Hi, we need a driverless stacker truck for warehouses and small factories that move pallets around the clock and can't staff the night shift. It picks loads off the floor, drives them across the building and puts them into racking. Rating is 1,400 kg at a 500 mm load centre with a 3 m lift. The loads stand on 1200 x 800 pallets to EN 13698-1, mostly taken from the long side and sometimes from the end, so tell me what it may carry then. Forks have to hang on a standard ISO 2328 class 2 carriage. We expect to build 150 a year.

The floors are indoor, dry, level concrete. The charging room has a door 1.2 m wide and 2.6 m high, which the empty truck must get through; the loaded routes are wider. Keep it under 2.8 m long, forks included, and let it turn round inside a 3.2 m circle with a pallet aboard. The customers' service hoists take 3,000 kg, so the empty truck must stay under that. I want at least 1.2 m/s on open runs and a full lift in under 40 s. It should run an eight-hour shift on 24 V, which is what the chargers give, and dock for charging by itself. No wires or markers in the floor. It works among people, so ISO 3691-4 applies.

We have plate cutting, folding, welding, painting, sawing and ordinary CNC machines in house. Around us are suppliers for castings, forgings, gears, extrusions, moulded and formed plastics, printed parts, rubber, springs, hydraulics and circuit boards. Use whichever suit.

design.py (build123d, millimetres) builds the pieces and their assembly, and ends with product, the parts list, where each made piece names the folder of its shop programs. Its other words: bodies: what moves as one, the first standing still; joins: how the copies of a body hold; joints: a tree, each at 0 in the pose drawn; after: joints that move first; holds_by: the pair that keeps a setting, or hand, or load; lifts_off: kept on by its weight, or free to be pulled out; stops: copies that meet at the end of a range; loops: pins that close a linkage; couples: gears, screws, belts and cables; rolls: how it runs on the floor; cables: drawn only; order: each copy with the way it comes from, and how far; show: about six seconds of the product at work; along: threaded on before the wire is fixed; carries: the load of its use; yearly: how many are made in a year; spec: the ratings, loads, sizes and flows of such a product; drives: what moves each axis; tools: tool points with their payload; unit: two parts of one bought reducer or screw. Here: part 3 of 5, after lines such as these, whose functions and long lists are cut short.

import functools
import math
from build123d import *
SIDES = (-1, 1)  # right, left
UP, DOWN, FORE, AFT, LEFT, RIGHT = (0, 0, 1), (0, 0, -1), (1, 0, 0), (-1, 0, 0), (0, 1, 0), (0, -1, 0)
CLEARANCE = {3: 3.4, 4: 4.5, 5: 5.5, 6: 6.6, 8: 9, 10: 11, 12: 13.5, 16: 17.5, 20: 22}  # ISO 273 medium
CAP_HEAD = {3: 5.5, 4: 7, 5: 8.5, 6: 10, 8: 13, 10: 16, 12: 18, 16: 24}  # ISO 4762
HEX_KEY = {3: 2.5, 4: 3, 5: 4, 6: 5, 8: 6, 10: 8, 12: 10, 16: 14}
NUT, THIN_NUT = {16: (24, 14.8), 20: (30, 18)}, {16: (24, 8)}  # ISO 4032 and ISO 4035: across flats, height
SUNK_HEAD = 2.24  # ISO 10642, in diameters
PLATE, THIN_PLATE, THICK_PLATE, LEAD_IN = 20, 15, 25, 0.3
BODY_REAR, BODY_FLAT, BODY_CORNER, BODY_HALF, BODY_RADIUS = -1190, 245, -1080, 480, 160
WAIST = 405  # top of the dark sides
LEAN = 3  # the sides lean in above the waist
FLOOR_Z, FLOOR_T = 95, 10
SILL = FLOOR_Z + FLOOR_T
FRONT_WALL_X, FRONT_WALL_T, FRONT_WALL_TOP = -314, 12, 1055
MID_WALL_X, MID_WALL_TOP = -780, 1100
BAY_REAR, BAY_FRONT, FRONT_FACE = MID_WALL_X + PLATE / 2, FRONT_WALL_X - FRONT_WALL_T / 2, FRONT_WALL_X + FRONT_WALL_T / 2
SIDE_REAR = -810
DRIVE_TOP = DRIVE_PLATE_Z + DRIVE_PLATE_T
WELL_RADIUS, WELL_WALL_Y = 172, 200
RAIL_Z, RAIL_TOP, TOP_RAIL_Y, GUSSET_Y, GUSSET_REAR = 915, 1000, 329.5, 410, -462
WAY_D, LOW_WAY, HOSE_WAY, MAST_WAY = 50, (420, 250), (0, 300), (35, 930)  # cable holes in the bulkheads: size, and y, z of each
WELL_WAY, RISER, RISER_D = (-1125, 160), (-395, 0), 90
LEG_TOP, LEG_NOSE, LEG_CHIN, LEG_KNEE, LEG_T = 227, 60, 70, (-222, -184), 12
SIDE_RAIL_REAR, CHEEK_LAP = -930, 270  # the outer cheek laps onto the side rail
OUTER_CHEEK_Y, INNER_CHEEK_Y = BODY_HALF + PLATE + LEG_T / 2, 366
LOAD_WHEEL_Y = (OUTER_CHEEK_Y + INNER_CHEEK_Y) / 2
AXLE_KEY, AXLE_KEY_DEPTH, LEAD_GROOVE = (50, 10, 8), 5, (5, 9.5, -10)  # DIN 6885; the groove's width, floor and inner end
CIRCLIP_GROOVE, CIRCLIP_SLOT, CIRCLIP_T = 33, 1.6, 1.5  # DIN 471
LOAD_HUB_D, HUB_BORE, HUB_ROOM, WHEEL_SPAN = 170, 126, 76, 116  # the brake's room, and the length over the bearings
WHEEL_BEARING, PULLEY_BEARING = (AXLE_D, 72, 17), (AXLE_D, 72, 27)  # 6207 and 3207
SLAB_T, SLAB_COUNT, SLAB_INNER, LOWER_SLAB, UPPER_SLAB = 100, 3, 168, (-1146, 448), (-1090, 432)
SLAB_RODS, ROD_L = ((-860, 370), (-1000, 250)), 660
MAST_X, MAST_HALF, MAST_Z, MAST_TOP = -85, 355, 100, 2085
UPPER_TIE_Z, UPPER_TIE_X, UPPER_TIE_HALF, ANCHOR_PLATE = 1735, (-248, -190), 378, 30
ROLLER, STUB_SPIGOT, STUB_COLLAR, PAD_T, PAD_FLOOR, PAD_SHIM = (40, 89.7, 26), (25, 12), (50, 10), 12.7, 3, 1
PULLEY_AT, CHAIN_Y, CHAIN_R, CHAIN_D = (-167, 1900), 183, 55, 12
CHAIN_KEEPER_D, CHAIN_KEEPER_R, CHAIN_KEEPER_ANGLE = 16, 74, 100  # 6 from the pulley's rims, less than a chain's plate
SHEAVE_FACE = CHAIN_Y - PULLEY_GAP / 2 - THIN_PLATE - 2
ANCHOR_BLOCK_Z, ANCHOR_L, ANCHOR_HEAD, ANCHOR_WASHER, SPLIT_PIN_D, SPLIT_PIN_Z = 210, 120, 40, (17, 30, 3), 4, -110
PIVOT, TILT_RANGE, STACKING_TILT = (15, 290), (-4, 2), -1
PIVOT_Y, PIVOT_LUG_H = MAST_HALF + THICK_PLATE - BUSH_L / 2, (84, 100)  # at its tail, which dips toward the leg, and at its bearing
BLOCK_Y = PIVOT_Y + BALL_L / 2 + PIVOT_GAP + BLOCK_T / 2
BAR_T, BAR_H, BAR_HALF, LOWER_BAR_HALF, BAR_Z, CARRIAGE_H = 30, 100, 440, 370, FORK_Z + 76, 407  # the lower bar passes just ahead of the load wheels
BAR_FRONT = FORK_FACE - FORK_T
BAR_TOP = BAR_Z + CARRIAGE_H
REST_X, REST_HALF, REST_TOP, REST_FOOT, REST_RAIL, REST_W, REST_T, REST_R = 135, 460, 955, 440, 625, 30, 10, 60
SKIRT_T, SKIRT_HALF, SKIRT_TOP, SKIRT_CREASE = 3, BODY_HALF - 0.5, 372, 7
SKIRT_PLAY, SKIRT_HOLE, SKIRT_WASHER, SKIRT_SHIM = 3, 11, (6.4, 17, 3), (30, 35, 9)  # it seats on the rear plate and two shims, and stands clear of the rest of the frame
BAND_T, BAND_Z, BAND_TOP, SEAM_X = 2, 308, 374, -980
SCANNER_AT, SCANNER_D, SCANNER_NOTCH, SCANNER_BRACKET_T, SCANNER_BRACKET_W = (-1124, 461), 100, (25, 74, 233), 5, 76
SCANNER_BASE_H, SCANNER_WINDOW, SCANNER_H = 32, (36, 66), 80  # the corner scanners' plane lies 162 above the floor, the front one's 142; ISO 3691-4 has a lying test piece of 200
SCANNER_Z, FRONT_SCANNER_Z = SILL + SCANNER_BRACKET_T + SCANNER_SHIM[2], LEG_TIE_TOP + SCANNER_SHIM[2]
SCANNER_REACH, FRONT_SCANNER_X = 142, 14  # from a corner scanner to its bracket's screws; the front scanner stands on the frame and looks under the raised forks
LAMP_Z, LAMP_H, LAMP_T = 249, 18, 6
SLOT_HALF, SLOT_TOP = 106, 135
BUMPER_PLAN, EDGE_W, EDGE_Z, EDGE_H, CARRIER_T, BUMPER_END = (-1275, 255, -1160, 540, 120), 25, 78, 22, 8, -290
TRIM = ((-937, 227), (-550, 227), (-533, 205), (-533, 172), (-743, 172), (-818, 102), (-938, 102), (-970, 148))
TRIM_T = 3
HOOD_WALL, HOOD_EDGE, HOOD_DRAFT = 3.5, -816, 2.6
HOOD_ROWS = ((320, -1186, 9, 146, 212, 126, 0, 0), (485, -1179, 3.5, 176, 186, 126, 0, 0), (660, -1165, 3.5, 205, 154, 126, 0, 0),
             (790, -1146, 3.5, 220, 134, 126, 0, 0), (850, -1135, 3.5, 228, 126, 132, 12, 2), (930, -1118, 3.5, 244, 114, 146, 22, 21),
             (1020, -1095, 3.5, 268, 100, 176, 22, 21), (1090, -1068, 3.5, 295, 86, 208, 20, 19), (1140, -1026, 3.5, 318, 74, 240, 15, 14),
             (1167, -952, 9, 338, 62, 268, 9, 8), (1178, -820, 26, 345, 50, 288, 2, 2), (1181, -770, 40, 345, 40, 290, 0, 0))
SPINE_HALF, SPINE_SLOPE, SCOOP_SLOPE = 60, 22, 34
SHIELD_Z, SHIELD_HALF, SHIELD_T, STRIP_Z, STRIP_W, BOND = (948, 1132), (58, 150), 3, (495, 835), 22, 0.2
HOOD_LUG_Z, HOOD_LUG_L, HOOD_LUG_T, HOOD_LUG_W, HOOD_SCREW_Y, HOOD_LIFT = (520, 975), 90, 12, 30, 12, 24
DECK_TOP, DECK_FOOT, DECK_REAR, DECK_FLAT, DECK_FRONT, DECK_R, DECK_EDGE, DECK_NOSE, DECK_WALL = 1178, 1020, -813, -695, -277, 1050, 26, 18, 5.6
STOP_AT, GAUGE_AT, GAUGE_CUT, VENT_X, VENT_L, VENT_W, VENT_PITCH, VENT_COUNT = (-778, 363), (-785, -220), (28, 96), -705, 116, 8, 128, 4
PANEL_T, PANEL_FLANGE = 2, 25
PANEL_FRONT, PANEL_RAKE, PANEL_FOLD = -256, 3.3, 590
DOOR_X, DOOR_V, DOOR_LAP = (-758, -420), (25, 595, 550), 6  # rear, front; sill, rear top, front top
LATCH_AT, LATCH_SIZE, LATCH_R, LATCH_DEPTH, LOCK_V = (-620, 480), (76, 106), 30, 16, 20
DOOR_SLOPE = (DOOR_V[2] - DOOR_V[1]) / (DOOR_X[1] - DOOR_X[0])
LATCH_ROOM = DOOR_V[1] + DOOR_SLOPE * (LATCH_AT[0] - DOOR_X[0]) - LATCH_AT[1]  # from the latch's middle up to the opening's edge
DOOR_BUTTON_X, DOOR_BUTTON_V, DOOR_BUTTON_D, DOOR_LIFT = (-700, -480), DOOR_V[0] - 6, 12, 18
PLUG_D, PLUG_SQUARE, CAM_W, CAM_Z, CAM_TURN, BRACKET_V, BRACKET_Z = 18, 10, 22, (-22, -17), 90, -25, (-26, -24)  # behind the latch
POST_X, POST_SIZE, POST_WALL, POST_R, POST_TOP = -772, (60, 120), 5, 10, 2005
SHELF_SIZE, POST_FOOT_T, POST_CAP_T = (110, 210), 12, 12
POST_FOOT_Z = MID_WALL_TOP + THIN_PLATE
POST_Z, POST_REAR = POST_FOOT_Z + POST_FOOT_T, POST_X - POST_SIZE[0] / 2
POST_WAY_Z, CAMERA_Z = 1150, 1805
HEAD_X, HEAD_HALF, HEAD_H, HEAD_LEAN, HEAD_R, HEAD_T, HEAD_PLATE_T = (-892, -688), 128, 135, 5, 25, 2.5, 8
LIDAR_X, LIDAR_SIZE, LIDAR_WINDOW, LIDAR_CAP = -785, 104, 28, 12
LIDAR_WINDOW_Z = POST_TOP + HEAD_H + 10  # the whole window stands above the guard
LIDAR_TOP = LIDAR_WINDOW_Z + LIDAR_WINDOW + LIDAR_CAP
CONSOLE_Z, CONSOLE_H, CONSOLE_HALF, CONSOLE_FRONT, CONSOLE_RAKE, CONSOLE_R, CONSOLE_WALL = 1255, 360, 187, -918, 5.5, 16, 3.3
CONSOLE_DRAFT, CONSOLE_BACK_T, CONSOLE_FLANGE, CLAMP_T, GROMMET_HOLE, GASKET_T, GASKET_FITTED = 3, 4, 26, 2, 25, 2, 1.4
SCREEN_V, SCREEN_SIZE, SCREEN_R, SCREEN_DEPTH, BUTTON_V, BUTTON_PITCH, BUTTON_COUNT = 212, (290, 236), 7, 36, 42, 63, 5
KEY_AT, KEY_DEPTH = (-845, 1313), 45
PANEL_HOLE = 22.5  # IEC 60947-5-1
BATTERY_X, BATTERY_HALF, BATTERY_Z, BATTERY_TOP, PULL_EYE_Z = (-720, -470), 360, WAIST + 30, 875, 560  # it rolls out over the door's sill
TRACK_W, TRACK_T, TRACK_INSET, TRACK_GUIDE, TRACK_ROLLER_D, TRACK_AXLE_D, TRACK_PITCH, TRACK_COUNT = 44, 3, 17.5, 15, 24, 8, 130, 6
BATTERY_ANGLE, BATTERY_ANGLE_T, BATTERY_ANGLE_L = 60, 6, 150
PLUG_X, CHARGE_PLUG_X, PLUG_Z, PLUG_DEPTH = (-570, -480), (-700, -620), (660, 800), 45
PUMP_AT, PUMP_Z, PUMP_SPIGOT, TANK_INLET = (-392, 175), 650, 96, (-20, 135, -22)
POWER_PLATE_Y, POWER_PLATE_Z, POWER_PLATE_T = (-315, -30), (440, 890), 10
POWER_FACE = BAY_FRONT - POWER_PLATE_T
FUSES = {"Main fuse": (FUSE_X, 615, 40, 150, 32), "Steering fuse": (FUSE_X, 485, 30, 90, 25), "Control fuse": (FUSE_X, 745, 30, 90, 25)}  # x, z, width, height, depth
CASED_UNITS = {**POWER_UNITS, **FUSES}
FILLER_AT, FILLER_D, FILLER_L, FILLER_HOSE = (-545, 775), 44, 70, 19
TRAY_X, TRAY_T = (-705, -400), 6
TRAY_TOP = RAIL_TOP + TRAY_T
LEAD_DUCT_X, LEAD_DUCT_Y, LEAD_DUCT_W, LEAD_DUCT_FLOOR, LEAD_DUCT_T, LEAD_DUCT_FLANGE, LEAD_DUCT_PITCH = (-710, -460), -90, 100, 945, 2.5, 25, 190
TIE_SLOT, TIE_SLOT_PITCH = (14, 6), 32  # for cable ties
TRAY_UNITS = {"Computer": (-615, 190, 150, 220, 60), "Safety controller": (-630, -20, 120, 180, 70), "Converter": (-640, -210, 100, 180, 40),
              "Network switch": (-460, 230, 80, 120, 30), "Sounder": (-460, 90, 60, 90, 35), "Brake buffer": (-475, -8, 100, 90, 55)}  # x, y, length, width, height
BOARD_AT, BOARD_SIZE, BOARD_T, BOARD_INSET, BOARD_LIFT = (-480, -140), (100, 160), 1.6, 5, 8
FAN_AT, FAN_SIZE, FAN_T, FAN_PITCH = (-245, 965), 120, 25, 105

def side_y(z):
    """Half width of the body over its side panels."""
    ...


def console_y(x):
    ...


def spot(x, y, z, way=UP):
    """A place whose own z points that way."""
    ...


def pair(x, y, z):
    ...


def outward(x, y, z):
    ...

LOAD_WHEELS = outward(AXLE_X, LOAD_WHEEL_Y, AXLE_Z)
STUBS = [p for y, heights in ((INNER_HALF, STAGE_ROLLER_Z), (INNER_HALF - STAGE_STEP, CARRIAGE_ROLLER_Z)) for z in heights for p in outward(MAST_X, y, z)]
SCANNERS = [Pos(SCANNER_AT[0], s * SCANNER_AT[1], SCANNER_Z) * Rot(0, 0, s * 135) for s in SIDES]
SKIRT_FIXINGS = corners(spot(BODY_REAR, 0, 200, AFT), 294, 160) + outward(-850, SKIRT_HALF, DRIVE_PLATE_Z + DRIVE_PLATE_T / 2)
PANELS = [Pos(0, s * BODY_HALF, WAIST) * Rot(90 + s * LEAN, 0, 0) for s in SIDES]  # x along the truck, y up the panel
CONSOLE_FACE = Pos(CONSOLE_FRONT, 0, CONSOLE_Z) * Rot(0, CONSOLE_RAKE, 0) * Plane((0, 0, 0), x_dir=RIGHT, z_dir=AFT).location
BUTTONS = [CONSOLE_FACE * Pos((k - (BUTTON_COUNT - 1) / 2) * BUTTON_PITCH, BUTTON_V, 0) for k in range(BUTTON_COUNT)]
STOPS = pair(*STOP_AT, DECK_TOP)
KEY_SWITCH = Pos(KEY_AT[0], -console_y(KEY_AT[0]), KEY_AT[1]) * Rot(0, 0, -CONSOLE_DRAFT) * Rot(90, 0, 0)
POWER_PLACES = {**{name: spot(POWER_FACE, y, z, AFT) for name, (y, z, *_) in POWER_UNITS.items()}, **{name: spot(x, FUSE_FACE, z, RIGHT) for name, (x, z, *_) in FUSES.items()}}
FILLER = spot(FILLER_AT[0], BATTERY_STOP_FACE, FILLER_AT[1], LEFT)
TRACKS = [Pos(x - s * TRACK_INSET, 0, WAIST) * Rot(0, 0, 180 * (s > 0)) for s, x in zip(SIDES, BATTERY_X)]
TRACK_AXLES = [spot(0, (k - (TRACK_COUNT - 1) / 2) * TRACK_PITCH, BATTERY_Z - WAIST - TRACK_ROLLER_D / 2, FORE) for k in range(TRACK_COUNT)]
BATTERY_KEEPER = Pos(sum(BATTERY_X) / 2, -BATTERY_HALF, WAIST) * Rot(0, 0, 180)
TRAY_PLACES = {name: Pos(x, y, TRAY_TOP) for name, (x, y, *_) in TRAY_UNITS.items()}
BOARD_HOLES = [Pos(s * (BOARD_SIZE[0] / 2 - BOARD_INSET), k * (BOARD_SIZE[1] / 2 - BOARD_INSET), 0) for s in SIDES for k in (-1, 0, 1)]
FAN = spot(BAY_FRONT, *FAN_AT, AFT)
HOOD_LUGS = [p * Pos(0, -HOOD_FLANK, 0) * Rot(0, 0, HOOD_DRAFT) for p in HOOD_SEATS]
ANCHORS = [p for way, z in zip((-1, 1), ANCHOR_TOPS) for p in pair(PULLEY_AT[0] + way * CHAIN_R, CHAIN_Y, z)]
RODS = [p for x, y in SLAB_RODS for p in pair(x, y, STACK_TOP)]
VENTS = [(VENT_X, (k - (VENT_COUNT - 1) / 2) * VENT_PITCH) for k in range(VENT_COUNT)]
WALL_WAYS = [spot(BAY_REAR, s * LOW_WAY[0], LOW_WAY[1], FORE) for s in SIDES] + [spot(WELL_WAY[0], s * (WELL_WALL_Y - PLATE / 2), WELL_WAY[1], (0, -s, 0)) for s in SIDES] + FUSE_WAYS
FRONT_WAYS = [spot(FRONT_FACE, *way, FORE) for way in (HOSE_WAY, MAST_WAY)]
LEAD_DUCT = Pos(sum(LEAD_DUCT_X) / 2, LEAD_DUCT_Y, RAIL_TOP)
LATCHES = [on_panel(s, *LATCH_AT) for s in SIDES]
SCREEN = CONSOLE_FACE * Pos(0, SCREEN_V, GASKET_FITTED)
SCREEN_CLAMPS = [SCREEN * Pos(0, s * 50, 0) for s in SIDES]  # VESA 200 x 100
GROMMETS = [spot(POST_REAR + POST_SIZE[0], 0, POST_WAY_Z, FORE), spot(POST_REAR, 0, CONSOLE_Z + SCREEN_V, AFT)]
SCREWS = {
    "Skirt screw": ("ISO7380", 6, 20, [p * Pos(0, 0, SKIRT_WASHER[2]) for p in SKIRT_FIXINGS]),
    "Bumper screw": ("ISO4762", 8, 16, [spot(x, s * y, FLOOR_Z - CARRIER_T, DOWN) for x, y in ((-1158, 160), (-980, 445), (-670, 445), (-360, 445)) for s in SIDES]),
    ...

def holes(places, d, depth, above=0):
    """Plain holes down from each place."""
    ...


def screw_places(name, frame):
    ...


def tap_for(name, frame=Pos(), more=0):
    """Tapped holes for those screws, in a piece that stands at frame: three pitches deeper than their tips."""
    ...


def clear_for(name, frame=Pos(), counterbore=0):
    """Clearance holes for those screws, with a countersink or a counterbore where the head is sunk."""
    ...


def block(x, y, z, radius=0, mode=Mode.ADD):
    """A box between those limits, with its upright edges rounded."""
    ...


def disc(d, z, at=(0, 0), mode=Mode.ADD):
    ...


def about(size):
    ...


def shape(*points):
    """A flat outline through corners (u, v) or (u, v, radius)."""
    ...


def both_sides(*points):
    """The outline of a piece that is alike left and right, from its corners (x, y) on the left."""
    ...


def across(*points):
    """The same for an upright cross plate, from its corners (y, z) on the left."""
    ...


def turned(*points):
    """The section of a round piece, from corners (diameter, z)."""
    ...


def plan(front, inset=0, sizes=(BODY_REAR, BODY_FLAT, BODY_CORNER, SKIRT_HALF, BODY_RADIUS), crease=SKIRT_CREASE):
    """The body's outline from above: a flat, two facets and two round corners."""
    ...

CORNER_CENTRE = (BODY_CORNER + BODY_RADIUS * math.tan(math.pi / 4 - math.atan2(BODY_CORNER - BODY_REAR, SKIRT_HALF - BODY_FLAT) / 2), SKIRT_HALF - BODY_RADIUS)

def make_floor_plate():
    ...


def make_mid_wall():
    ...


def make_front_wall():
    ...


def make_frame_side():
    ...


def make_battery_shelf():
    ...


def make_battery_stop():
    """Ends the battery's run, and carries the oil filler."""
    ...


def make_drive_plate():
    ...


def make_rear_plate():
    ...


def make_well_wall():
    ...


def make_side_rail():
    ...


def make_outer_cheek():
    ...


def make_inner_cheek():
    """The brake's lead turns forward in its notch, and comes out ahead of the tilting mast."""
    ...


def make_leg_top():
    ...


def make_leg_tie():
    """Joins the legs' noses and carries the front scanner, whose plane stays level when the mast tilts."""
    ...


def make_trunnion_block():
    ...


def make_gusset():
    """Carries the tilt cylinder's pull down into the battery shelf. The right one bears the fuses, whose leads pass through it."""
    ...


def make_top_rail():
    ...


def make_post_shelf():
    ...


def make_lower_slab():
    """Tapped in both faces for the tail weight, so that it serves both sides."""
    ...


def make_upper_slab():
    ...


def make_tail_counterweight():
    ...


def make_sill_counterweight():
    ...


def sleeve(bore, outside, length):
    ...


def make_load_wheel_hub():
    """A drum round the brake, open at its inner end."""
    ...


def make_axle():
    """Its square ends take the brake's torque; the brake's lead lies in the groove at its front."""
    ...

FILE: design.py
def make_backrest_tab():
    with BuildPart() as part:
        rear, front = BAR_FRONT - BAR_T - 2, REST_X + REST_W / 2
        outline = shape((rear, BAR_TOP - BAR_H, 6), (front, BAR_TOP - BAR_H, 25), (front, BAR_TOP - 10), (rear, BAR_TOP - 10, 6))
        extrude(Plane.XZ * outline, REST_T / 2, both=True)
        clear_for("Backrest screw", Pos(0, BAR_HALF + REST_T / 2, 0))
    return part.part


# ---------------------------------------------------------------- skirt, bumper and scanners

def make_skirt():
    with BuildPart() as part:
        end = SIDE_REAR - SKIRT_PLAY
        extrude(Pos(0, 0, FLOOR_Z + 1) * (plan(end) - plan(end, SKIRT_T)), WAIST - FLOOR_Z - 1)
        block((BODY_REAR - 1, CORNER_CENTRE[0] + 5), about(2 * BODY_HALF), (SKIRT_TOP, WAIST), mode=Mode.SUBTRACT)
        block((BODY_REAR - 1, BODY_REAR + 5), about(2 * SLOT_HALF), (FLOOR_Z, SLOT_TOP), mode=Mode.SUBTRACT)
        (x, y), (start, stop, top) = CORNER_CENTRE, SCANNER_NOTCH
        for s in SIDES:
            rays = [(x - 2 * BODY_RADIUS * math.cos(math.radians(a)), s * (y + 2 * BODY_RADIUS * math.sin(math.radians(a)))) for a in (start, stop)]
            extrude(shape((x, s * y), *rays), top, mode=Mode.SUBTRACT)
        block((SIDE_RAIL_REAR - SKIRT_PLAY, end), about(2 * BODY_HALF), (FLOOR_Z, LEG_TOP + SKIRT_PLAY), mode=Mode.SUBTRACT)  # its ends pass over the side rails
        holes(SKIRT_FIXINGS, SKIRT_HOLE, SKIRT_T)
    return part.part


def make_skirt_shim():
    """Pushed down over its screw, as thick as the gap is found."""
    with BuildPart() as part:
        width, height, slot = SKIRT_SHIM
        with BuildSketch():
            RectangleRounded(width, height, 2)
            with Locations((0, -height / 2)):
                SlotCenterToCenter(height, slot, rotation=90, mode=Mode.SUBTRACT)
        extrude(amount=-SKIRT_PLAY)
    return part.part


def make_waist_band():
    with BuildPart() as part:
        end = CORNER_CENTRE[0] + 4
        extrude(Pos(0, 0, BAND_Z) * (plan(end, -BAND_T) - plan(end)), BAND_TOP - BAND_Z)
    return part.part


def make_corner_lamp():
    with BuildPart() as part:
        extrude(plan(SIDE_REAR, -LAMP_T) - plan(SIDE_REAR), LAMP_H / 2, both=True)
        block((BODY_REAR, -1005), (345, 2 * BODY_HALF), about(LAMP_H), mode=Mode.INTERSECT)
    return part.part


def make_side_trim():
    with BuildPart() as part:
        extrude(Plane.XZ * shape(*[(*p, 8) for p in TRIM]), TRIM_T / 2, both=True)
    return part.part


def make_bumper_carrier():
    with BuildPart() as part:
        outline = plan(BUMPER_END, EDGE_W, BUMPER_PLAN, 100) - plan(BUMPER_END, 50, crease=100)
        extrude(Pos(0, 0, FLOOR_Z - CARRIER_T) * outline, CARRIER_T)
        clear_for("Bumper screw")
        clear_for("Charger screw")
    return part.part


def make_safety_edge():
    with BuildPart() as part:
        extrude(Pos(0, 0, EDGE_Z) * (plan(BUMPER_END, 0, BUMPER_PLAN, 100) - plan(BUMPER_END, EDGE_W, BUMPER_PLAN, 100)), EDGE_H)
    return part.part


def make_scanner_bracket():
    with BuildPart() as part:
        half, foot = SCANNER_BRACKET_W / 2, SILL - SCANNER_Z
        extrude(Pos(0, 0, foot) * both_sides((-SCANNER_REACH - 20, half, 5), (40, half, 15)), SCANNER_BRACKET_T)
        tap_for("Bracket screw", SCANNERS[0])
        clear_for("Scanner screw", SCANNERS[0])
    return part.part


def make_scanner_base():
    with BuildPart() as part:
        block(about(SCANNER_D), about(SCANNER_D), (0, SCANNER_BASE_H), 35)
        tap_for("Scanner screw", SCANNERS[0])
    return part.part


def make_scanner_hood():
    with BuildPart() as part:
        low, high = SCANNER_WINDOW
        revolve(turned((0, SCANNER_BASE_H), (SCANNER_D - 4, SCANNER_BASE_H), (SCANNER_D - 4, low), (62, high), (62, SCANNER_H), (0, SCANNER_H)))
    return part.part


def make_charging_block():
    with BuildPart() as part:
        block((BODY_REAR + 4, -1142), about(2 * SLOT_HALF - 2), (SILL, SILL + 28), 3)
        tap_for("Charger screw")
    return part.part


# ---------------------------------------------------------------- hood, deck and side panels

def blend(rows, count):
    """Rows at even steps, on curves that pass through the given ones and never overshoot them."""
    steps = [math.dist(a[:2], b[:2]) for a, b in zip(rows, rows[1:])]
    rates = [[(v - u) / h for u, v in zip(a, b)] for a, b, h in zip(rows, rows[1:], steps)]
    slopes = [rates[0], *([2 * p * q / (p + q) if p * q > 0 else 0 for p, q in zip(a, b)] for a, b in zip(rates, rates[1:])), rates[-1]]
    out = []
    for i in range(count):
        s, k = i * sum(steps) / (count - 1), 0
        while k < len(steps) - 1 and s > steps[k]:
            s, k = s - steps[k], k + 1
        t, h = s / steps[k], steps[k]
        out.append([(1 + 2 * t) * (1 - t) ** 2 * a + t * (1 - t) ** 2 * h * p + t * t * (3 - 2 * t) * b + t * t * (t - 1) * h * q
                    for a, b, p, q in zip(rows[k], rows[k + 1], slopes[k], slopes[k + 1])])
    return out


def hood_curves():
    """The left half of each of the hood's sections, as the points of three curves: the spine's edge, the scoop's edge, and the corner with its flank."""
    rows, grid = blend(HOOD_ROWS, 30), []
    for i, (z, x, inset, start, depth, edge, scoop, spine) in enumerate(rows):
        a, b = rows[max(i - 1, 0)], rows[min(i + 1, len(rows) - 1)]
        inward, half = Vector(b[0] - a[0], 0, a[1] - b[1]).normalized(), side_y(z) - inset
        step = lambda y, width, low, high: [Vector(x, y + width * t, z) + inward * (low + (high - low) * t * t * (3 - 2 * t)) for t in (k / 6 for k in range(7))]
        flank = lambda at: Vector(at, half + (at - HOOD_EDGE) * math.tan(math.radians(HOOD_DRAFT)), z)
        corner = Edge.make_bezier((x, start, z), (x, start + 0.3 * (half - start), z), flank(x + 0.26 * depth), flank(x + depth))
        grid.append([step(SPINE_HALF, SPINE_SLOPE, spine, scoop), step(edge - SCOOP_SLOPE, SCOOP_SLOPE, scoop, 0), [*(corner @ (k / 12) for k in range(13)), flank(HOOD_EDGE + 160)]])
    return grid


@functools.cache
def hood_body(wall):
    """The hood as a solid, or with a wall the room inside it."""
    grid, sections = hood_curves(), []
    for i, row in enumerate(grid):
        curves = []
        for points, below, above in zip(row, grid[max(i - 1, 0)], grid[min(i + 1, len(grid) - 1)]):
            ways = [Vector(LEFT), *(b - a for a, b in zip(points, points[2:])), Vector(LEFT)]
            if points is row[-1]:
                ways[-2:] = [points[-1] - points[-2]] * 2
            curves.append([p + way.cross(b - a).normalized() * wall for p, way, a, b in zip(points, ways, below, above)])
        if i in (0, len(grid) - 1):  # flat ends
            curves = [[Vector(p.X, p.Y, curves[0][0].Z) for p in points] for points in curves]
        end, edges = curves[-1].pop(), []
        for s in SIDES:
            runs, tip = [[Vector(p.X, s * p.Y, p.Z) for p in points] for points in curves], Vector(end.X, s * end.Y, end.Z)
            for points, after in zip(runs, (runs[1][0], runs[2][0], tip)):
                leaves = (after - points[-1]).normalized() * (points[-1] - points[-2]).length
                edges += [Edge.make_spline(points, [Vector(0, s * abs(points[1].Y - points[0].Y), 0), leaves], parameters=list(range(len(points))), scale=False), Edge.make_line(points[-1], after)]
        sections.append(Wire([*(Edge.make_line((p.X, -p.Y, p.Z), p) for p in (curves[0][0], end)), *edges]))
    return Solid.make_loft(sections)


STRIP_LEAD_Z = STRIP_Z[1] - 25


def spine_points():
    """Points up the hood's centre line, each with its outward normal."""
    face = min(hood_body(0).faces(), key=lambda f: f.center().X + 10 * abs(f.center().Y))
    points = [face.position_at(0.5, k / 400) for k in range(401)]
    return [(p, Vector(a.Z - b.Z, 0, b.X - a.X).normalized()) for a, p, b in zip(points, points[1:], points[2:])]


def on_spine(z):
    point, normal = min(spine_points(), key=lambda pn: abs(pn[0].Z - z))
    return Plane((point.X, 0, point.Z), x_dir=LEFT, z_dir=normal).location


def make_hood():
    with BuildPart() as part:
        add(hood_body(0))
        block((BODY_REAR - 10, HOOD_EDGE), about(2 * BODY_HALF + 20), (DRIVE_TOP + 0.5, DECK_TOP + 20), mode=Mode.INTERSECT)
        add(hood_body(HOOD_WALL), mode=Mode.SUBTRACT)
        holes([on_spine(STRIP_LEAD_Z)], 6, 10, 5)  # for the light strip's lead
    return part.part


def spine_band(low, high, thick):
    """The side view of something bonded to the hood's centre line."""
    run = [(p, n) for p, n in spine_points() if low <= p.Z <= high]
    run = [run[round(k * (len(run) - 1) / 12)] for k in range(13)]
    with BuildSketch(Plane.XZ) as band:
        with BuildLine():
            under, over = (Spline(*[((p + n * lift).X, (p + n * lift).Z) for p, n in run]) for lift in (BOND, BOND + thick))
            Line(under @ 0, over @ 0)
            Line(under @ 1, over @ 1)
        make_face()
    return band.sketch


def make_shield():
    with BuildPart() as part:
        (low, high), (narrow, wide) = SHIELD_Z, SHIELD_HALF
        extrude(spine_band(low - 15, high + 15, SHIELD_T), wide + 10, both=True)
        extrude(Plane.YZ * across((narrow, low, 14), (wide, high, 14)), BODY_REAR, mode=Mode.INTERSECT)
    return part.part


def make_light_strip():
    with BuildPart() as part:
        extrude(spine_band(*STRIP_Z, LAMP_T), STRIP_W / 2, both=True)
    return part.part

def make_hood_lug():
    """Bonded inside the hood's flank along y = 0, and mitred to the mid wall. With its screw out, through a door, the hood lifts clear of the waist band and draws off aft."""
    with BuildPart() as part:
        mitre = HOOD_LUG_T * math.tan(math.radians(HOOD_DRAFT))
        extrude(shape((0, 0), (-HOOD_LUG_L, 0), (-HOOD_LUG_L, -HOOD_LUG_T), (-mitre, -HOOD_LUG_T)), HOOD_LUG_W / 2, both=True)
        tap_for("Hood screw", HOOD_LUGS[1])
    return part.part


@functools.cache
def deck_body(wall):
    """The deck as a solid that runs on past its rear and lower edges, or with a wall the room inside it."""
    with BuildPart() as part:
        rear, foot, radius = DECK_REAR - 20, DECK_FOOT - 15, DECK_R - wall
        with BuildSketch(Plane.XZ):
            with BuildLine():
                crown = CenterArc((DECK_FLAT, DECK_TOP - DECK_R), radius, 90, -26)
                Polyline(crown @ 1, ((crown @ 1).X, foot), (rear, foot), (rear, DECK_TOP - wall), crown @ 0)
            make_face()
        extrude(amount=BODY_HALF, both=True)
        half = lambda z: (side_y(z) - (PANEL_T + wall) / math.cos(math.radians(LEAN)), z)
        extrude(Plane.YZ * across(half(foot), half(DECK_TOP + 10)), rear, mode=Mode.INTERSECT)
        fillet([e for e in part.edges() if e.center().Z > DECK_FOOT + 100 and abs(e.center().Y) > 300 and e.bounding_box().size.X > 50], DECK_EDGE - wall)
        nose = Plane((DECK_FRONT, 0, DECK_FOOT), z_dir=(math.cos(math.radians(4)), 0, math.sin(math.radians(4)))).offset(-wall)
        split(bisect_by=nose, keep=Keep.BOTTOM)
        fillet([e for e in part.faces().sort_by(Axis.X)[-1].edges() if e.center().Z > foot + 1], DECK_NOSE - wall)
    return part.part


POST_NOTCH = (POST_X + POST_SIZE[0] / 2 + 2, POST_SIZE[1] / 2 + 2)


def make_deck():
    with BuildPart() as part:
        add(deck_body(0))
        block((DECK_REAR, 0), about(2 * BODY_HALF), (DECK_FOOT, DECK_TOP + 10), mode=Mode.INTERSECT)
        add(deck_body(DECK_WALL), mode=Mode.SUBTRACT)
        through = (DECK_TOP - 10, DECK_TOP)
        block((DECK_REAR - 20, POST_NOTCH[0]), about(2 * POST_NOTCH[1]), through, POST_R, Mode.SUBTRACT)
        with BuildSketch(Plane.XY.offset(DECK_TOP)):
            with Locations(GAUGE_AT):
                RectangleRounded(*GAUGE_CUT, 4)
            with Locations(*VENTS):
                SlotOverall(VENT_L, VENT_W, rotation=90)
        extrude(amount=-10, mode=Mode.SUBTRACT)
        holes(STOPS, PANEL_HOLE, 10)
        clear_for("Panel screw")
    return part.part


def door_outline(grow, apron=0):
    (rear, front), (sill, high, low) = DOOR_X, DOOR_V
    return shape((rear - grow, sill - apron, 15 + grow), (front + grow, sill - apron, 15 + grow), (front + grow, low + grow, 15 + grow), (rear - grow, high + grow, 15 + grow))


def make_right_panel():
    """Its outer face on z = 0, y up the panel."""
    with BuildPart() as part:
        rake = math.radians(PANEL_RAKE)
        front = lambda v: (PANEL_FRONT - v * math.tan(rake), v)
        top = DECK_TOP - DECK_EDGE - WAIST + 3
        with BuildSketch():
            with BuildLine():
                seam = ThreePointArc((SEAM_X, 1), (-966, 370), (-930, 695))
                shoulder = RadiusArc(seam @ 1, (-865, top), 66)
                brow = RadiusArc((DECK_FLAT, top), (-315, 677), DECK_R - DECK_EDGE)
                nose = RadiusArc(brow @ 1, front(645), 38)
                Line(shoulder @ 1, brow @ 0)
                Polyline(nose @ 1, front(1), seam @ 0)
            make_face()
            add(door_outline(0), mode=Mode.SUBTRACT)
            with Locations(*[(x, DOOR_BUTTON_V + 10.2) for x in DOOR_BUTTON_X]):  # the door's buttons drop in here
                SlotCenterToCenter(20, DOOR_BUTTON_D + 0.4, rotation=90, mode=Mode.SUBTRACT)
        extrude(amount=PANEL_T, dir=DOWN)
        t, r = PANEL_T, PANEL_T
        fold = Plane((*front(3), 0), x_dir=(math.cos(rake), math.sin(rake), 0), z_dir=(math.sin(rake), -math.cos(rake), 0))
        return_flange = shape((-1, 0), (r + t, 0, r + t), (r + t, -PANEL_FLANGE), (r, -PANEL_FLANGE), (r, -t, r), (-1, -t))
        extrude(fold * return_flange, -PANEL_FOLD)
        clear_for("Panel screw", PANELS[0])
    return part.part


def make_left_panel():
    with BuildPart() as part:
        add(mirror(make_right_panel(), Plane.XY, mode=Mode.PRIVATE))
    return part.part


def make_door():
    """Unlocked, it lifts until its two buttons clear the sill, and comes away. The right one lays open the battery, its plugs and the fuses, the left one the oil filler."""
    with BuildPart() as part:
        with BuildSketch():
            add(door_outline(DOOR_LAP, 3 * DOOR_LAP))
            with Locations(LATCH_AT):
                RectangleRounded(LATCH_SIZE[0] + 0.5, LATCH_SIZE[1] + 0.5, LATCH_R, mode=Mode.SUBTRACT)
            with Locations(*[(x, DOOR_BUTTON_V) for x in DOOR_BUTTON_X]):
                Circle(3.05, mode=Mode.SUBTRACT)
        extrude(amount=PANEL_T / 2, both=True)
    return part.part


def make_door_button():
    """Hooks the door's foot behind the panel's sill."""
    with BuildPart() as part:
        neck = -PANEL_T - 0.3
        revolve(turned((0, PANEL_T), (6, PANEL_T), (6, 0), (DOOR_BUTTON_D, 0), (DOOR_BUTTON_D, neck), (22, neck), (22, neck - 3), (0, neck - 3)))
    return part.part


def make_door_latch():
    """Flush pull with a lock's barrel; the door's inner face is z = 0."""
    with BuildPart() as part:
        w, h = LATCH_SIZE
        block(about(w + 8), about(h + 8), (PANEL_T, PANEL_T + 1.5), LATCH_R + 4)
        block(about(w), about(h), (-LATCH_DEPTH, PANEL_T), LATCH_R)
        block(about(w - 12), about(h - 12), (4 - LATCH_DEPTH, PANEL_T + 1.5), LATCH_R - 6, Mode.SUBTRACT)
        disc(26, (CAM_Z[1] + 0.1, -1.1), (0, LOCK_V))
        disc(PLUG_D + 0.1, (CAM_Z[1], 0), (0, LOCK_V), Mode.SUBTRACT)
        for at in ((CAM_W / 2 + 2.5, LOCK_V + 16), (-16, LOCK_V - CAM_W / 2 - 2.5)):  # the cam's stops
            disc(5, (CAM_Z[0], -LATCH_DEPTH), at)
        disc(12, (BRACKET_Z[1], -LATCH_DEPTH), (0, BRACKET_V))
        holes(screw_places("Latch screw", LATCHES[0])[:1], 5, 12)
    return part.part


def make_latch_bracket():
    """Draws the pull against the door."""
    with BuildPart() as part:
        (low, high), half = BRACKET_Z, LATCH_SIZE[0] / 2 + 3
        t = high - low
        section = lambda less, r: across((half - less, 0), (half - less, low + less, r))
        extrude(Plane.XZ.offset(-BRACKET_V) * (section(0, 2 * t) - section(t, t)), 8, both=True)
        holes(screw_places("Latch screw", LATCHES[0])[:1], CLEARANCE[5], t)
    return part.part


def make_latch_plug():
    with BuildPart() as part:
        disc(PLUG_D, (CAM_Z[1], -1), (0, LOCK_V))
        disc(22, (-1, 1.5), (0, LOCK_V))
        block(about(PLUG_SQUARE), (LOCK_V - PLUG_SQUARE / 2, LOCK_V + PLUG_SQUARE / 2), (CAM_Z[1] - 2, CAM_Z[1]))
        block(about(3), (LOCK_V - 7, LOCK_V + 7), (-4, 1.5), mode=Mode.SUBTRACT)
        holes(screw_places("Latch screw", LATCHES[0])[1:2], 5, 13)
    return part.part


def make_latch_cam():
    """Turned up, its tongue lies behind the panel and its stud under the opening's edge."""
    with BuildPart() as part:
        face, half = CAM_Z[1], PLUG_SQUARE / 2 + 0.05
        reach = LOCK_V + math.floor((LATCH_ROOM - LOCK_V) / math.hypot(1, DOOR_SLOPE)) - 8
        block(about(CAM_W), (LOCK_V - CAM_W / 2, reach + 8), CAM_Z, 8)
        disc(16, (face, -0.3), (0, reach))
        block(about(CAM_W), (reach - 8, reach + 22), (-PANEL_T - 3, -PANEL_T), 4)
        block((-half, half), (LOCK_V - half, LOCK_V + half), (face - 2, face), mode=Mode.SUBTRACT)
        disc(CLEARANCE[5], CAM_Z, (0, LOCK_V), Mode.SUBTRACT)
    return part.part


def make_stop_button():
    with BuildPart() as part:
        revolve(turned((0, -47), (20, -47), (20, -13), (22, -13), (22, 2), (29.5, 2), (29.5, 11), (26, 11), (26, 24), (40, 27), (40, 42), (0, 42)))
        fillet(part.edges().group_by(Axis.Z)[-1], 6)
    return part.part


def make_panel_nut():
    with BuildPart() as part:
        with BuildSketch():
            RegularPolygon(13.5, 6, major_radius=False)
            Circle(11, mode=Mode.SUBTRACT)
        extrude(amount=-5)
    return part.part


def make_battery_gauge():
    with BuildPart() as part:
        block(about(GAUGE_CUT[0] + 10), about(GAUGE_CUT[1] + 12), (0, 4), 5)
        block(about(GAUGE_CUT[0] - 0.6), about(GAUGE_CUT[1] - 0.6), (-28, 0), 4)
    return part.part


# ---------------------------------------------------------------- post, head and console

def make_post():
    with BuildPart() as part:
        (deep, wide), length = POST_SIZE, POST_TOP - POST_CAP_T - POST_Z
        block(about(deep), about(wide), (0, length), POST_R)
        block(about(deep - 2 * POST_WALL), about(wide - 2 * POST_WALL), (0, length), POST_R - POST_WALL, Mode.SUBTRACT)
        holes([Pos(-POST_X, 0, -POST_Z) * p for p in GROMMETS], GROMMET_HOLE, 2 * POST_WALL)  # cable ways
        holes([spot(-deep / 2, 0, CAMERA_Z - POST_Z, AFT)], 12, 2 * POST_WALL)
        tap_for("Console screw", Pos(POST_X, 0, POST_Z))
    return part.part


def make_post_foot():
    with BuildPart() as part:
        block(about(SHELF_SIZE[0]), about(SHELF_SIZE[1]), (0, POST_FOOT_T), 10)
        clear_for("Post screw", Pos(POST_X, 0, POST_FOOT_Z))
    return part.part


def make_post_cap():
    with BuildPart() as part:
        block(about(POST_SIZE[0]), about(POST_SIZE[1]), (-POST_CAP_T, 0), POST_R)
        holes([Pos()], 18, POST_CAP_T)
        tap_for("Head screw", Pos(POST_X, 0, POST_TOP))
    return part.part


def head_body(wall):
    with BuildPart() as part:
        rear, front = HEAD_X
        inset = wall / math.cos(math.radians(HEAD_LEAN))
        extrude(both_sides((rear + inset, HEAD_HALF - inset), (front + 50, HEAD_HALF - inset)), HEAD_H, taper=HEAD_LEAN)
        fillet([e for e in part.edges() if e.center().X < rear + 20 and 10 < e.center().Z < HEAD_H - 10], HEAD_R - wall)
    return part.part


def make_head_guard():
    with BuildPart() as part:
        add(head_body(0))
        add(head_body(HEAD_T), mode=Mode.SUBTRACT)
        split(bisect_by=Plane((HEAD_X[1], 0, 0), z_dir=(1, 0, 0.05)), keep=Keep.BOTTOM)
    return part.part


def make_head_plate():
    with BuildPart() as part:
        inset = HEAD_T + HEAD_PLATE_T * math.tan(math.radians(HEAD_LEAN)) + 0.05
        extrude(both_sides((HEAD_X[0] + inset, HEAD_HALF - inset, HEAD_R - HEAD_T), (HEAD_X[1], HEAD_HALF - inset)), HEAD_PLATE_T)
        holes([Pos(POST_X, 0, HEAD_PLATE_T)], 18, HEAD_PLATE_T)
        clear_for("Head screw", Pos(0, 0, POST_TOP))
        tap_for("Lidar screw", Pos(0, 0, POST_TOP))
    return part.part


def make_lidar():
    with BuildPart() as part:
        low, high = (z - POST_TOP - HEAD_PLATE_T for z in (LIDAR_WINDOW_Z, LIDAR_TOP))
        block(about(LIDAR_SIZE), about(LIDAR_SIZE + 56), (0, 5), 8)
        block(about(LIDAR_SIZE), about(LIDAR_SIZE + 16), (5, 110), 12)
        revolve(turned((0, 110), (76, 110), (64, 122), (64, low), (56, low), (56, high - LIDAR_CAP), (82, high - LIDAR_CAP + 3), (82, high - 3), (76, high), (0, high)))
        clear_for("Lidar screw", Pos(LIDAR_X, 0, POST_TOP + HEAD_PLATE_T))
    return part.part


def make_post_camera():
    with BuildPart() as part:
        block(about(76), about(76), (0, 9), 16)
        chamfer(part.edges().group_by(Axis.Z)[-1], 2)
        disc(34, (6, 9), mode=Mode.SUBTRACT)
    return part.part


def console_body(wall):
    """The console as a solid that runs on past its rim, or with a wall the room inside it."""
    with BuildPart() as part:
        run_on, grow = 20, (POST_REAR + 20 - CONSOLE_FRONT) * math.tan(math.radians(CONSOLE_DRAFT)) - wall
        with BuildSketch(Plane((POST_REAR + run_on, 0, CONSOLE_Z + CONSOLE_H / 2), x_dir=RIGHT, z_dir=AFT)):
            RectangleRounded(2 * (CONSOLE_HALF + grow), CONSOLE_H + 2 * grow, CONSOLE_R + grow)
        extrude(amount=POST_REAR + run_on - CONSOLE_FRONT + 10, taper=CONSOLE_DRAFT)
        split(bisect_by=Plane(CONSOLE_FACE).offset(-wall), keep=Keep.BOTTOM)
        fillet(part.faces().sort_by(Axis.X)[0].edges(), 10 - wall)
    return part.part


def make_console():
    with BuildPart() as part:
        add(console_body(0))
        split(bisect_by=Plane.YZ.offset(POST_REAR - 1), keep=Keep.BOTTOM)
        add(console_body(CONSOLE_WALL), mode=Mode.SUBTRACT)
        with BuildSketch(Plane(SCREEN.position, x_dir=RIGHT, z_dir=AFT)):
            RectangleRounded(*SCREEN_SIZE, SCREEN_R)
        extrude(amount=25, both=True, mode=Mode.SUBTRACT)
        holes([*BUTTONS, KEY_SWITCH], PANEL_HOLE, 2 * CONSOLE_WALL)
        clear_for("Case screw")
    return part.part


def make_console_back():
    """Closes the console toward the post, and carries it on two flanges."""
    with BuildPart() as part:
        t, middle = CONSOLE_BACK_T, CONSOLE_Z + CONSOLE_H / 2
        flange = lambda deep, less=0: (POST_REAR - deep, console_y(POST_REAR - deep) - CONSOLE_WALL - less)
        section = lambda less, deep, r: both_sides((*flange(deep, less), r), flange(CONSOLE_FLANGE, less))
        extrude(Pos(0, 0, middle) * (section(0, 0, 2 * t) - section(t, t, t)), CONSOLE_H / 2 - 25, both=True)
        with BuildSketch(Plane.YZ.offset(POST_REAR)):
            with Locations((0, middle)):
                RectangleRounded(2 * (CONSOLE_HALF - 8), CONSOLE_H + 4, 10)
        extrude(amount=-t)
        holes(GROMMETS[1:], GROMMET_HOLE + 10, 0, t)
        clear_for("Console screw")
        tap_for("Case screw")
    return part.part


def make_screen_frame():
    with BuildPart() as part:
        w, h = SCREEN_SIZE
        block(about(w + 16), about(h + 16), (0, 3), 6)
        block(about(w - 3), about(h - 3), (-SCREEN_DEPTH, 0), SCREEN_R)
        block(about(w + 3), about(h + 3), (1, 3), mode=Mode.SUBTRACT)
        tap_for("Screen screw", SCREEN)
    return part.part


def make_screen_glass():
    with BuildPart() as part:
        block(*map(about, SCREEN_SIZE), (1, 3))
    return part.part


def make_screen_gasket():
    """Drawn unsqueezed; it takes up the scatter of the formed wall."""
    with BuildPart() as part:
        w, h = SCREEN_SIZE
        block(about(w + 14), about(h + 14), (-GASKET_T, 0), 6)
        block(about(w + 1), about(h + 1), (-GASKET_T, 0), SCREEN_R, Mode.SUBTRACT)
    return part.part


def make_screen_clamp():
    """Screwed to the screen's back, it draws the bezel against the console."""
    with BuildPart() as part:
        t, half = CLAMP_T, SCREEN_SIZE[0] / 2 + 6
        section = lambda less, r: across((half - less, -CONSOLE_WALL - GASKET_FITTED), (half - less, less - SCREEN_DEPTH - t, r))
        extrude(Plane.XZ * (section(0, 2 * t) - section(t, t)), 10, both=True)
        clear_for("Screen screw", SCREEN_CLAMPS[0])
    return part.part


def make_grommet(d, wall):
    """In a wall that lies under z = 0."""
    with BuildPart() as part:
        bore = d - 4
        revolve(turned((bore, 2), (d + 6, 2), (d + 6, 0), (d, 0), (d, -wall), (d + 3, -wall), (d, -wall - 2), (bore, -wall - 2)))
    return part.part


def make_push_button():
    with BuildPart() as part:
        revolve(turned((0, -34), (18, -34), (18, -14), (22, -14), (22, 0), (28, 0), (26, 3), (19, 3), (19, 6), (0, 7)))
    return part.part


def make_key_switch():
    with BuildPart() as part:
        revolve(turned((0, -KEY_DEPTH), (20, -KEY_DEPTH), (20, -14), (22, -14), (22, 0), (30, 0), (30, 6), (27, 9), (20, 9), (20, 8), (0, 8)))
        block(about(2.5), about(10), (0, 8), mode=Mode.SUBTRACT)
    return part.part


# ---------------------------------------------------------------- supply and controls

def make_battery():
    with BuildPart() as part:
        block(BATTERY_X, about(2 * BATTERY_HALF), (BATTERY_Z, BATTERY_TOP), 8)
        block(PLUG_X, (-BATTERY_HALF - PLUG_DEPTH, -BATTERY_HALF), PLUG_Z, 4)  # its main plug, DIN 43589 320 A, behind the right door
        block(CHARGE_PLUG_X, (-BATTERY_HALF - PLUG_DEPTH, -BATTERY_HALF), PLUG_Z, 4)  # its charge plug, DIN 43589 160 A
        with BuildSketch(Plane((sum(BATTERY_X) / 2, -BATTERY_HALF - 25, PULL_EYE_Z), x_dir=LEFT, z_dir=FORE)):  # the eye that it is drawn out by
            with Locations((25, 0)):
                SlotCenterToCenter(50, 56)
            Circle(16, mode=Mode.SUBTRACT)
        extrude(amount=5, both=True)
        tap_for("Keeper screw")
    return part.part


def make_roller_track():
    """Its higher wall guides the battery."""
    with BuildPart() as part:
        half, t, top = TRACK_W / 2, TRACK_T, BATTERY_Z - WAIST
        section = shape((-half, top + TRACK_GUIDE), (-half, 0, 2 * t), (half, 0, 2 * t), (half, top - 4), (half - t, top - 4), (half - t, t, t), (t - half, t, t), (t - half, top + TRACK_GUIDE))
        extrude(Plane.XZ * section, BATTERY_HALF, both=True)
        with Locations(*TRACK_AXLES):
            Cylinder(TRACK_AXLE_D / 2, TRACK_W)
        clear_for("Track screw", TRACKS[0])
    return part.part


def make_track_roller():
    return sleeve(TRACK_AXLE_D + 0.1, TRACK_ROLLER_D, TRACK_W - 2 * TRACK_T - 0.2)


def make_battery_keeper():
    """Angle that is screwed to the shelf and to the battery's end."""
    with BuildPart() as part:
        leg, t = BATTERY_ANGLE, BATTERY_ANGLE_T
        extrude(Plane.YZ * shape((0, 0), (leg, 0), (leg, t), (t, t), (t, leg), (0, leg)), BATTERY_ANGLE_L / 2, both=True)
        clear_for("Battery screw", BATTERY_KEEPER)
        clear_for("Keeper screw", BATTERY_KEEPER)
    return part.part


def make_valve_block():
    with BuildPart() as part:
        block((-62, BAY_FRONT - PUMP_AT[0]), about(140), (0, 80), 3)
        disc(PUMP_SPIGOT, (-12, 88))  # the spigots of tank and motor
        disc(60, (-75, -12))  # gear pump
        with Locations(*[spot(x, 70, z, LEFT) for x in (-35, 5) for z in (20, 60)]):  # coils of the lift, lowering and tilt valves
            disc(36, (0, 55))
        with Locations(spot(45, 70, 40, LEFT)):  # pressure sensor in the rams' line
            disc(22, (0, 55))
        tap_for("Pump screw", Pos(*PUMP_AT, PUMP_Z))
    return part.part


def make_pump_motor():
    with BuildPart() as part:
        revolve(turned((0, 88), (PUMP_SPIGOT, 88), (PUMP_SPIGOT, 80), (120, 80), (120, 92), (128, 92), (128, 270), (112, 285), (0, 285)))
        for s in SIDES:
            disc(14, (285, 303), (0, s * 25))
    return part.part


def make_oil_tank():
    with BuildPart() as part:
        block((-66, 66), about(230), (WAIST + 10 - PUMP_Z, 0), 25)
        with Locations(spot(*TANK_INLET, RIGHT)):  # for the filler's hose
            disc(FILLER_HOSE, (0, 24))
        block((-62, 62), about(222), (WAIST + 14 - PUMP_Z, -12), 21, Mode.SUBTRACT)
        disc(PUMP_SPIGOT, (-12, 0), mode=Mode.SUBTRACT)
    return part.part


def make_oil_filler():
    """Its own y points down."""
    with BuildPart() as part:
        block(about(76), about(30), (0, 4), 4)
        with Locations(spot(0, 0, FILLER_D / 2 + 3, LEFT)):
            disc(FILLER_D, (-FILLER_L / 2, FILLER_L / 2))
            disc(FILLER_D + 4, (-FILLER_L / 2 - 18, -FILLER_L / 2))  # cap with breather
            disc(FILLER_HOSE, (FILLER_L / 2, FILLER_L / 2 + 20))
        block(about(24), about(30), (0, 10))
        clear_for("Filler screw", FILLER)
    return part.part


def make_power_plate():
    with BuildPart() as part:
        (left, right), (low, high) = POWER_PLATE_Y, POWER_PLATE_Z
        extrude(Plane.YZ.offset(POWER_FACE) * shape((left, low, 8), (right, low, 8), (right, high, 8), (left, high, 8)), POWER_PLATE_T)
        clear_for("Power plate screw")
        tap_for("Controller screw")
    return part.part


def power_unit(name):
    """A cased unit on a base plate, with its power studs."""
    with BuildPart() as part:
        _, _, w, h, deep = CASED_UNITS[name]
        block(about(w), about(h), (0, 8), 5)
        w, h = (w - 40, h - 4) if w > h else (w - 4, h - 40)
        block(about(w), about(h), (8, deep), 8)
        for s in SIDES:
            disc(14, (deep, deep + 12), (s * w / 4, 0))
        clear_for("Controller screw", POWER_PLACES[name])
    return part.part


def fuse_holder(name):
    """Its studs lie under a clip-on cover."""
    with BuildPart() as part:
        _, _, w, h, deep = FUSES[name]
        block(about(w), about(h), (0, 8), 5)
        block(about(w - 4), about(h - 40), (8, deep), 4)
        chamfer(part.edges().group_by(Axis.Z)[-1], 2)
        clear_for("Controller screw", POWER_PLACES[name])
    return part.part


def make_lead_duct():
    """Hangs under the control tray, and carries the motors' leads over the battery; they are tied through its slots."""
    with BuildPart() as part:
        t, half, floor = LEAD_DUCT_T, LEAD_DUCT_W / 2, LEAD_DUCT_FLOOR - RAIL_TOP
        tip = half + LEAD_DUCT_FLANGE
        section = across((half + t, floor - t, 2 * t), (half + t, -t, t), (tip, -t), (tip, 0), (half, 0, 2 * t), (half, floor, t))
        extrude(Plane.YZ * section, (LEAD_DUCT_X[1] - LEAD_DUCT_X[0]) / 2, both=True)
        with BuildSketch(Plane.XY.offset(floor)):
            with GridLocations(LEAD_DUCT_PITCH, TIE_SLOT_PITCH, 2, 3):
                SlotOverall(*TIE_SLOT)
        extrude(amount=-t, mode=Mode.SUBTRACT)
        clear_for("Lead duct screw", LEAD_DUCT)
    return part.part


def make_control_tray():
    with BuildPart() as part:
        block(TRAY_X, about(2 * TOP_RAIL_Y + 24), (RAIL_TOP, TRAY_TOP), 10)
        clear_for("Tray screw")
        tap_for("Unit screw")
        tap_for("Board screw")
        tap_for("Lead duct screw")
    return part.part


def tray_unit(name):
    """A cased unit with a fixing flange at each end, and its row of sockets toward the forks."""
    with BuildPart() as part:
        _, _, length, w, high = TRAY_UNITS[name]
        block(about(length), about(w), (0, 4), 4)
        block(about(length), about(w - 32), (4, high), 4)
        with Locations(*[(length / 2, k * 20, high / 2) for k in range(-int(w // 60), int(w // 60) + 1)]):
            Box(8, 14, 12, mode=Mode.SUBTRACT)
        clear_for("Unit screw", TRAY_PLACES[name])
    return part.part


def make_interface_board():
    with BuildPart() as part:
        block(*map(about, BOARD_SIZE), (0, BOARD_T))
        holes([p * Pos(0, 0, BOARD_T) for p in BOARD_HOLES], 3.2, BOARD_T)
    return part.part


def make_fan():
    with BuildPart() as part:
        block(about(FAN_SIZE), about(FAN_SIZE), (0, FAN_T), 6)
        with BuildSketch():  # the gaps of its finger guard
            for r in range(55, 25, -8):
                Circle(r)
                Circle(r - 6, mode=Mode.SUBTRACT)
        extrude(amount=FAN_T, mode=Mode.SUBTRACT)
        block(about(FAN_SIZE), about(4), (0, FAN_T))
        clear_for("Fan screw", FAN)
    return part.part


# ---------------------------------------------------------------- standard fasteners

def make_screw(standard, d, length):
    with BuildPart() as part:
        lead = min(0.12 * d, 0.6)
        shank = [(0, -length), (d - 2 * lead, -length), (d, lead - length)]
        top, key = {"ISO4762": (d, HEX_KEY[d]), "ISO7380": (0.55 * d, max(HEX_KEY[d] - 1, 2.5)), "ISO10642": (0, HEX_KEY[d] - 1), "ISO4026": (0, d / 2)}[standard]
        head = {"ISO4762": [(d, 0), (CAP_HEAD[d], 0), (CAP_HEAD[d], 0.9 * d), (CAP_HEAD[d] - 0.2 * d, d)],
                "ISO7380": [(d, 0), (1.75 * d, 0), (1.75 * d, 0.1 * d), (1.45 * d, 0.32 * d), (0.85 * d, top)],
                "ISO10642": [(d, (1 - SUNK_HEAD) * d / 2), (SUNK_HEAD * d, 0)], "ISO4026": [(d, 0)]}[standard]
        revolve(turned(*shank, *head, (0, top)))
        with BuildSketch(Plane.XY.offset(top)):
            RegularPolygon(key / 2, 6, major_radius=False)
        extrude(amount=-0.45 * d, mode=Mode.SUBTRACT)
    return part.part


def make_nut(d, sizes=NUT):
    with BuildPart() as part:
        flats, high = sizes[d]
        with BuildSketch():
            RegularPolygon(flats / 2, 6, major_radius=False)
            Circle(d / 2, mode=Mode.SUBTRACT)
        extrude(amount=high)
    return part.part


def make_dowel(d, length):
    with BuildPart() as part:
        disc(d, (0, length))
        chamfer(part.edges().filter_by(GeomType.CIRCLE), d / 10)
    return part.part


def make_axle_key():
    with BuildPart() as part:
        length, width, high = AXLE_KEY
        with BuildSketch():
            SlotOverall(length, width)
        extrude(amount=high)
        chamfer(part.edges().group_by(Axis.Z)[0] + part.edges().group_by(Axis.Z)[-1], 0.5)
    return part.part


def make_circlip():
    """DIN 471 35 x 1.5."""
    with BuildPart() as part:
        inner, back, lug, gap = CIRCLIP_GROOVE / 2, 3.9, 5.6, 5
        with BuildSketch():
            with Locations((0, 0.2 * back)):
                Circle(inner + 0.8 * back)
            with Locations((-gap, -0.6 * inner), (gap, -0.6 * inner)):
                Rectangle(gap, inner + lug, align=(Align.CENTER, Align.MAX))
            Circle(inner + lug, mode=Mode.INTERSECT)
            Circle(inner, mode=Mode.SUBTRACT)
            Rectangle(gap, inner + 2 * lug, align=(Align.CENTER, Align.MAX), mode=Mode.SUBTRACT)
            with Locations((-gap, -19), (gap, -19)):  # for the pliers
                Circle(1.25, mode=Mode.SUBTRACT)
        extrude(amount=CIRCLIP_T)
    return part.part


def make_split_pin():
    """ISO 1234 4 x 25, opened behind a 16 mm stud."""
    with BuildPart() as part:
        d, stud, eye, high, turn = 3.6, 16, 7.1, 8, math.radians(60)
        gap = d / 100
        for s, length in ((1, 29), (-1, 25)):
            with BuildSketch() as section:  # half-round wire
                Circle(d / 2)
                with Locations((s * (gap - d), 0)):
                    Rectangle(2 * d, 2 * d, mode=Mode.SUBTRACT)
            x, z, tail = s * (gap + d - d * math.cos(turn)), -stud - d * math.sin(turn), length - stud - d * turn
            with BuildLine(Plane.XZ) as leg:
                Line((s * gap, 0), (s * gap, -stud))
                TangentArc((s * gap, -stud), (x, z), tangent=(0, -1))
                Line((x, z), (x + s * tail * math.sin(turn), z - tail * math.cos(turn)))
            sweep(section.sketch, path=leg.line)
        r, centre = (eye - d) / 2 + gap, high - eye / 2
        neck = (centre ** 2 + gap ** 2 - r ** 2) / (2 * (r - gap))
        x, z = (neck + gap) * r / (neck + r), neck * centre / (neck + r)
        with BuildLine(Plane.XZ) as loop:
            rise = TangentArc((-gap, 0), (-x, z), tangent=(0, 1))
            top = TangentArc((-x, z), (x, z), tangent=rise % 1)
            TangentArc((x, z), (gap, 0), tangent=top % 1)
        sweep(section.sketch, path=loop.line)
    return part.part


def make_tie_rod():
    with BuildPart() as part:
        disc(20, (-ROD_L, 0))
    return part.part


def make_washer(bore, outside, thick):
    with BuildPart() as part:
        disc(outside, (0, thick))
        disc(bore, (0, thick), mode=Mode.SUBTRACT)
    return part.part


def each(places, piece):
    return [place * piece for place in places]


def screws(name):
    *size, places = SCREWS[name]
    return each(places, make_screw(*size))


def flipped(x, y, z):
    """Right and left places of a piece that is turned over for the right side."""
    return [Pos(x, -y, z) * Rot(180, 0, 0), Pos(x, y, z)]


def rails(half):
    return [Pos(MAST_X, s * half, MAST_Z) * Rot(0, 0, 180 * (s > 0)) for s in SIDES]


def either_end(places, reach):
    return [p * Pos(0, 0, s * reach) for p in places for s in SIDES]


def both_ways(places, reach):
    """The same, each with its z away from the middle."""
    return [p * Rot(180 * (s < 0), 0, 0) * Pos(0, 0, reach) for p in places for s in SIDES]


def slabs(first):
    return [p for k in range(SLAB_COUNT) for p in flipped(0, 0, DRIVE_TOP + (first + k + 0.5) * SLAB_T)]


POWER_PACK = Pos(*PUMP_AT, PUMP_Z)
WHEEL_BEARINGS = either_end(LOAD_WHEELS, (WHEEL_SPAN - WHEEL_BEARING[2]) / 2)
ROLLERS = [p * Pos(0, 0, STUB_COLLAR[1] + ROLLER[2] / 2) for p in STUBS]
TRACK_ROLLERS = [p * axle for p in TRACKS for axle in TRACK_AXLES]
ANCHOR_WASHERS = [p * Pos(0, 0, -ANCHOR_PLATE - ANCHOR_WASHER[2]) for p in ANCHORS]
PIVOTS = outward(PIVOT[0], PIVOT_Y, PIVOT[1])
CHAIN_KEEPERS = outward(PULLEY_AT[0] + CHAIN_KEEPER_R * math.cos(math.radians(CHAIN_KEEPER_ANGLE)), CHAIN_Y, PULLEY_AT[1] + CHAIN_KEEPER_R * math.sin(math.radians(CHAIN_KEEPER_ANGLE)))
SHEAVE_AXLE = spot(PULLEY_AT[0], -SHEAVE_FACE, PULLEY_AT[1], LEFT)

if __name__ == "__main__":
    assembly = Compound(children=[
        make_floor_plate(),  # Floor plate-1
        make_mid_wall(),  # Mid wall-1
        make_front_wall(),  # Front wall-1
        *each(pair(0, BODY_HALF - THIN_PLATE / 2, 0), make_frame_side()),  # Frame side
        make_battery_shelf(),  # Battery shelf-1
        make_battery_stop(),  # Battery stop-1
        make_drive_plate(),  # Drive plate-1
        make_rear_plate(),  # Rear plate-1
        *each(pair(0, WELL_WALL_Y, 0), make_well_wall()),  # Well wall
        *each(pair(0, BODY_HALF + PLATE / 2, 0), make_side_rail()),  # Side rail
        *each(pair(0, OUTER_CHEEK_Y, 0), make_outer_cheek()),  # Outer cheek
        *each(pair(0, INNER_CHEEK_Y, 0), make_inner_cheek()),  # Inner cheek
        *each(pair(0, LOAD_WHEEL_Y, 0), make_leg_top()),  # Leg top
        make_leg_tie(),  # Leg tie-1
        *each(pair(0, BLOCK_Y, 0), make_trunnion_block()),  # Trunnion block
        *each(pair(0, GUSSET_Y, 0), make_gusset()),  # Gusset
        *each(pair(0, TOP_RAIL_Y, 0), make_top_rail()),  # Top rail
        Pos(POST_X, 0, MID_WALL_TOP) * make_post_shelf(),  # Post shelf-1

        *each(slabs(0), make_lower_slab()),  # Lower counterweight
        *each(slabs(SLAB_COUNT), make_upper_slab()),  # Upper counterweight
        make_tail_counterweight(),  # Tail counterweight-1
        *each([p for k in range(2) for p in flipped(0, 0, SILL + (k + 0.5) * SLAB_T)], make_sill_counterweight()),  # Sill counterweight
        *each(WALL_WAYS, make_grommet(WAY_D, PLATE)),  # Wall grommet
        *each(FRONT_WAYS, make_grommet(WAY_D, FRONT_WALL_T)),  # Front grommet
        Pos(*RISER, WAIST) * make_grommet(RISER_D, THIN_PLATE),  # Shelf grommet-1
        *each([p * Pos(0, 0, 26) for p in RODS], make_tie_rod()),  # Tie rod
        *each(RODS, make_washer(21, 37, 3)),  # Rod washer
        *each([p * Pos(0, 0, 3) for p in RODS], make_nut(20)),  # Rod nut
        *each(LOAD_WHEELS, make_axle()),  # Axle
        *each(LOAD_WHEELS, make_load_wheel_hub()),  # Load wheel hub
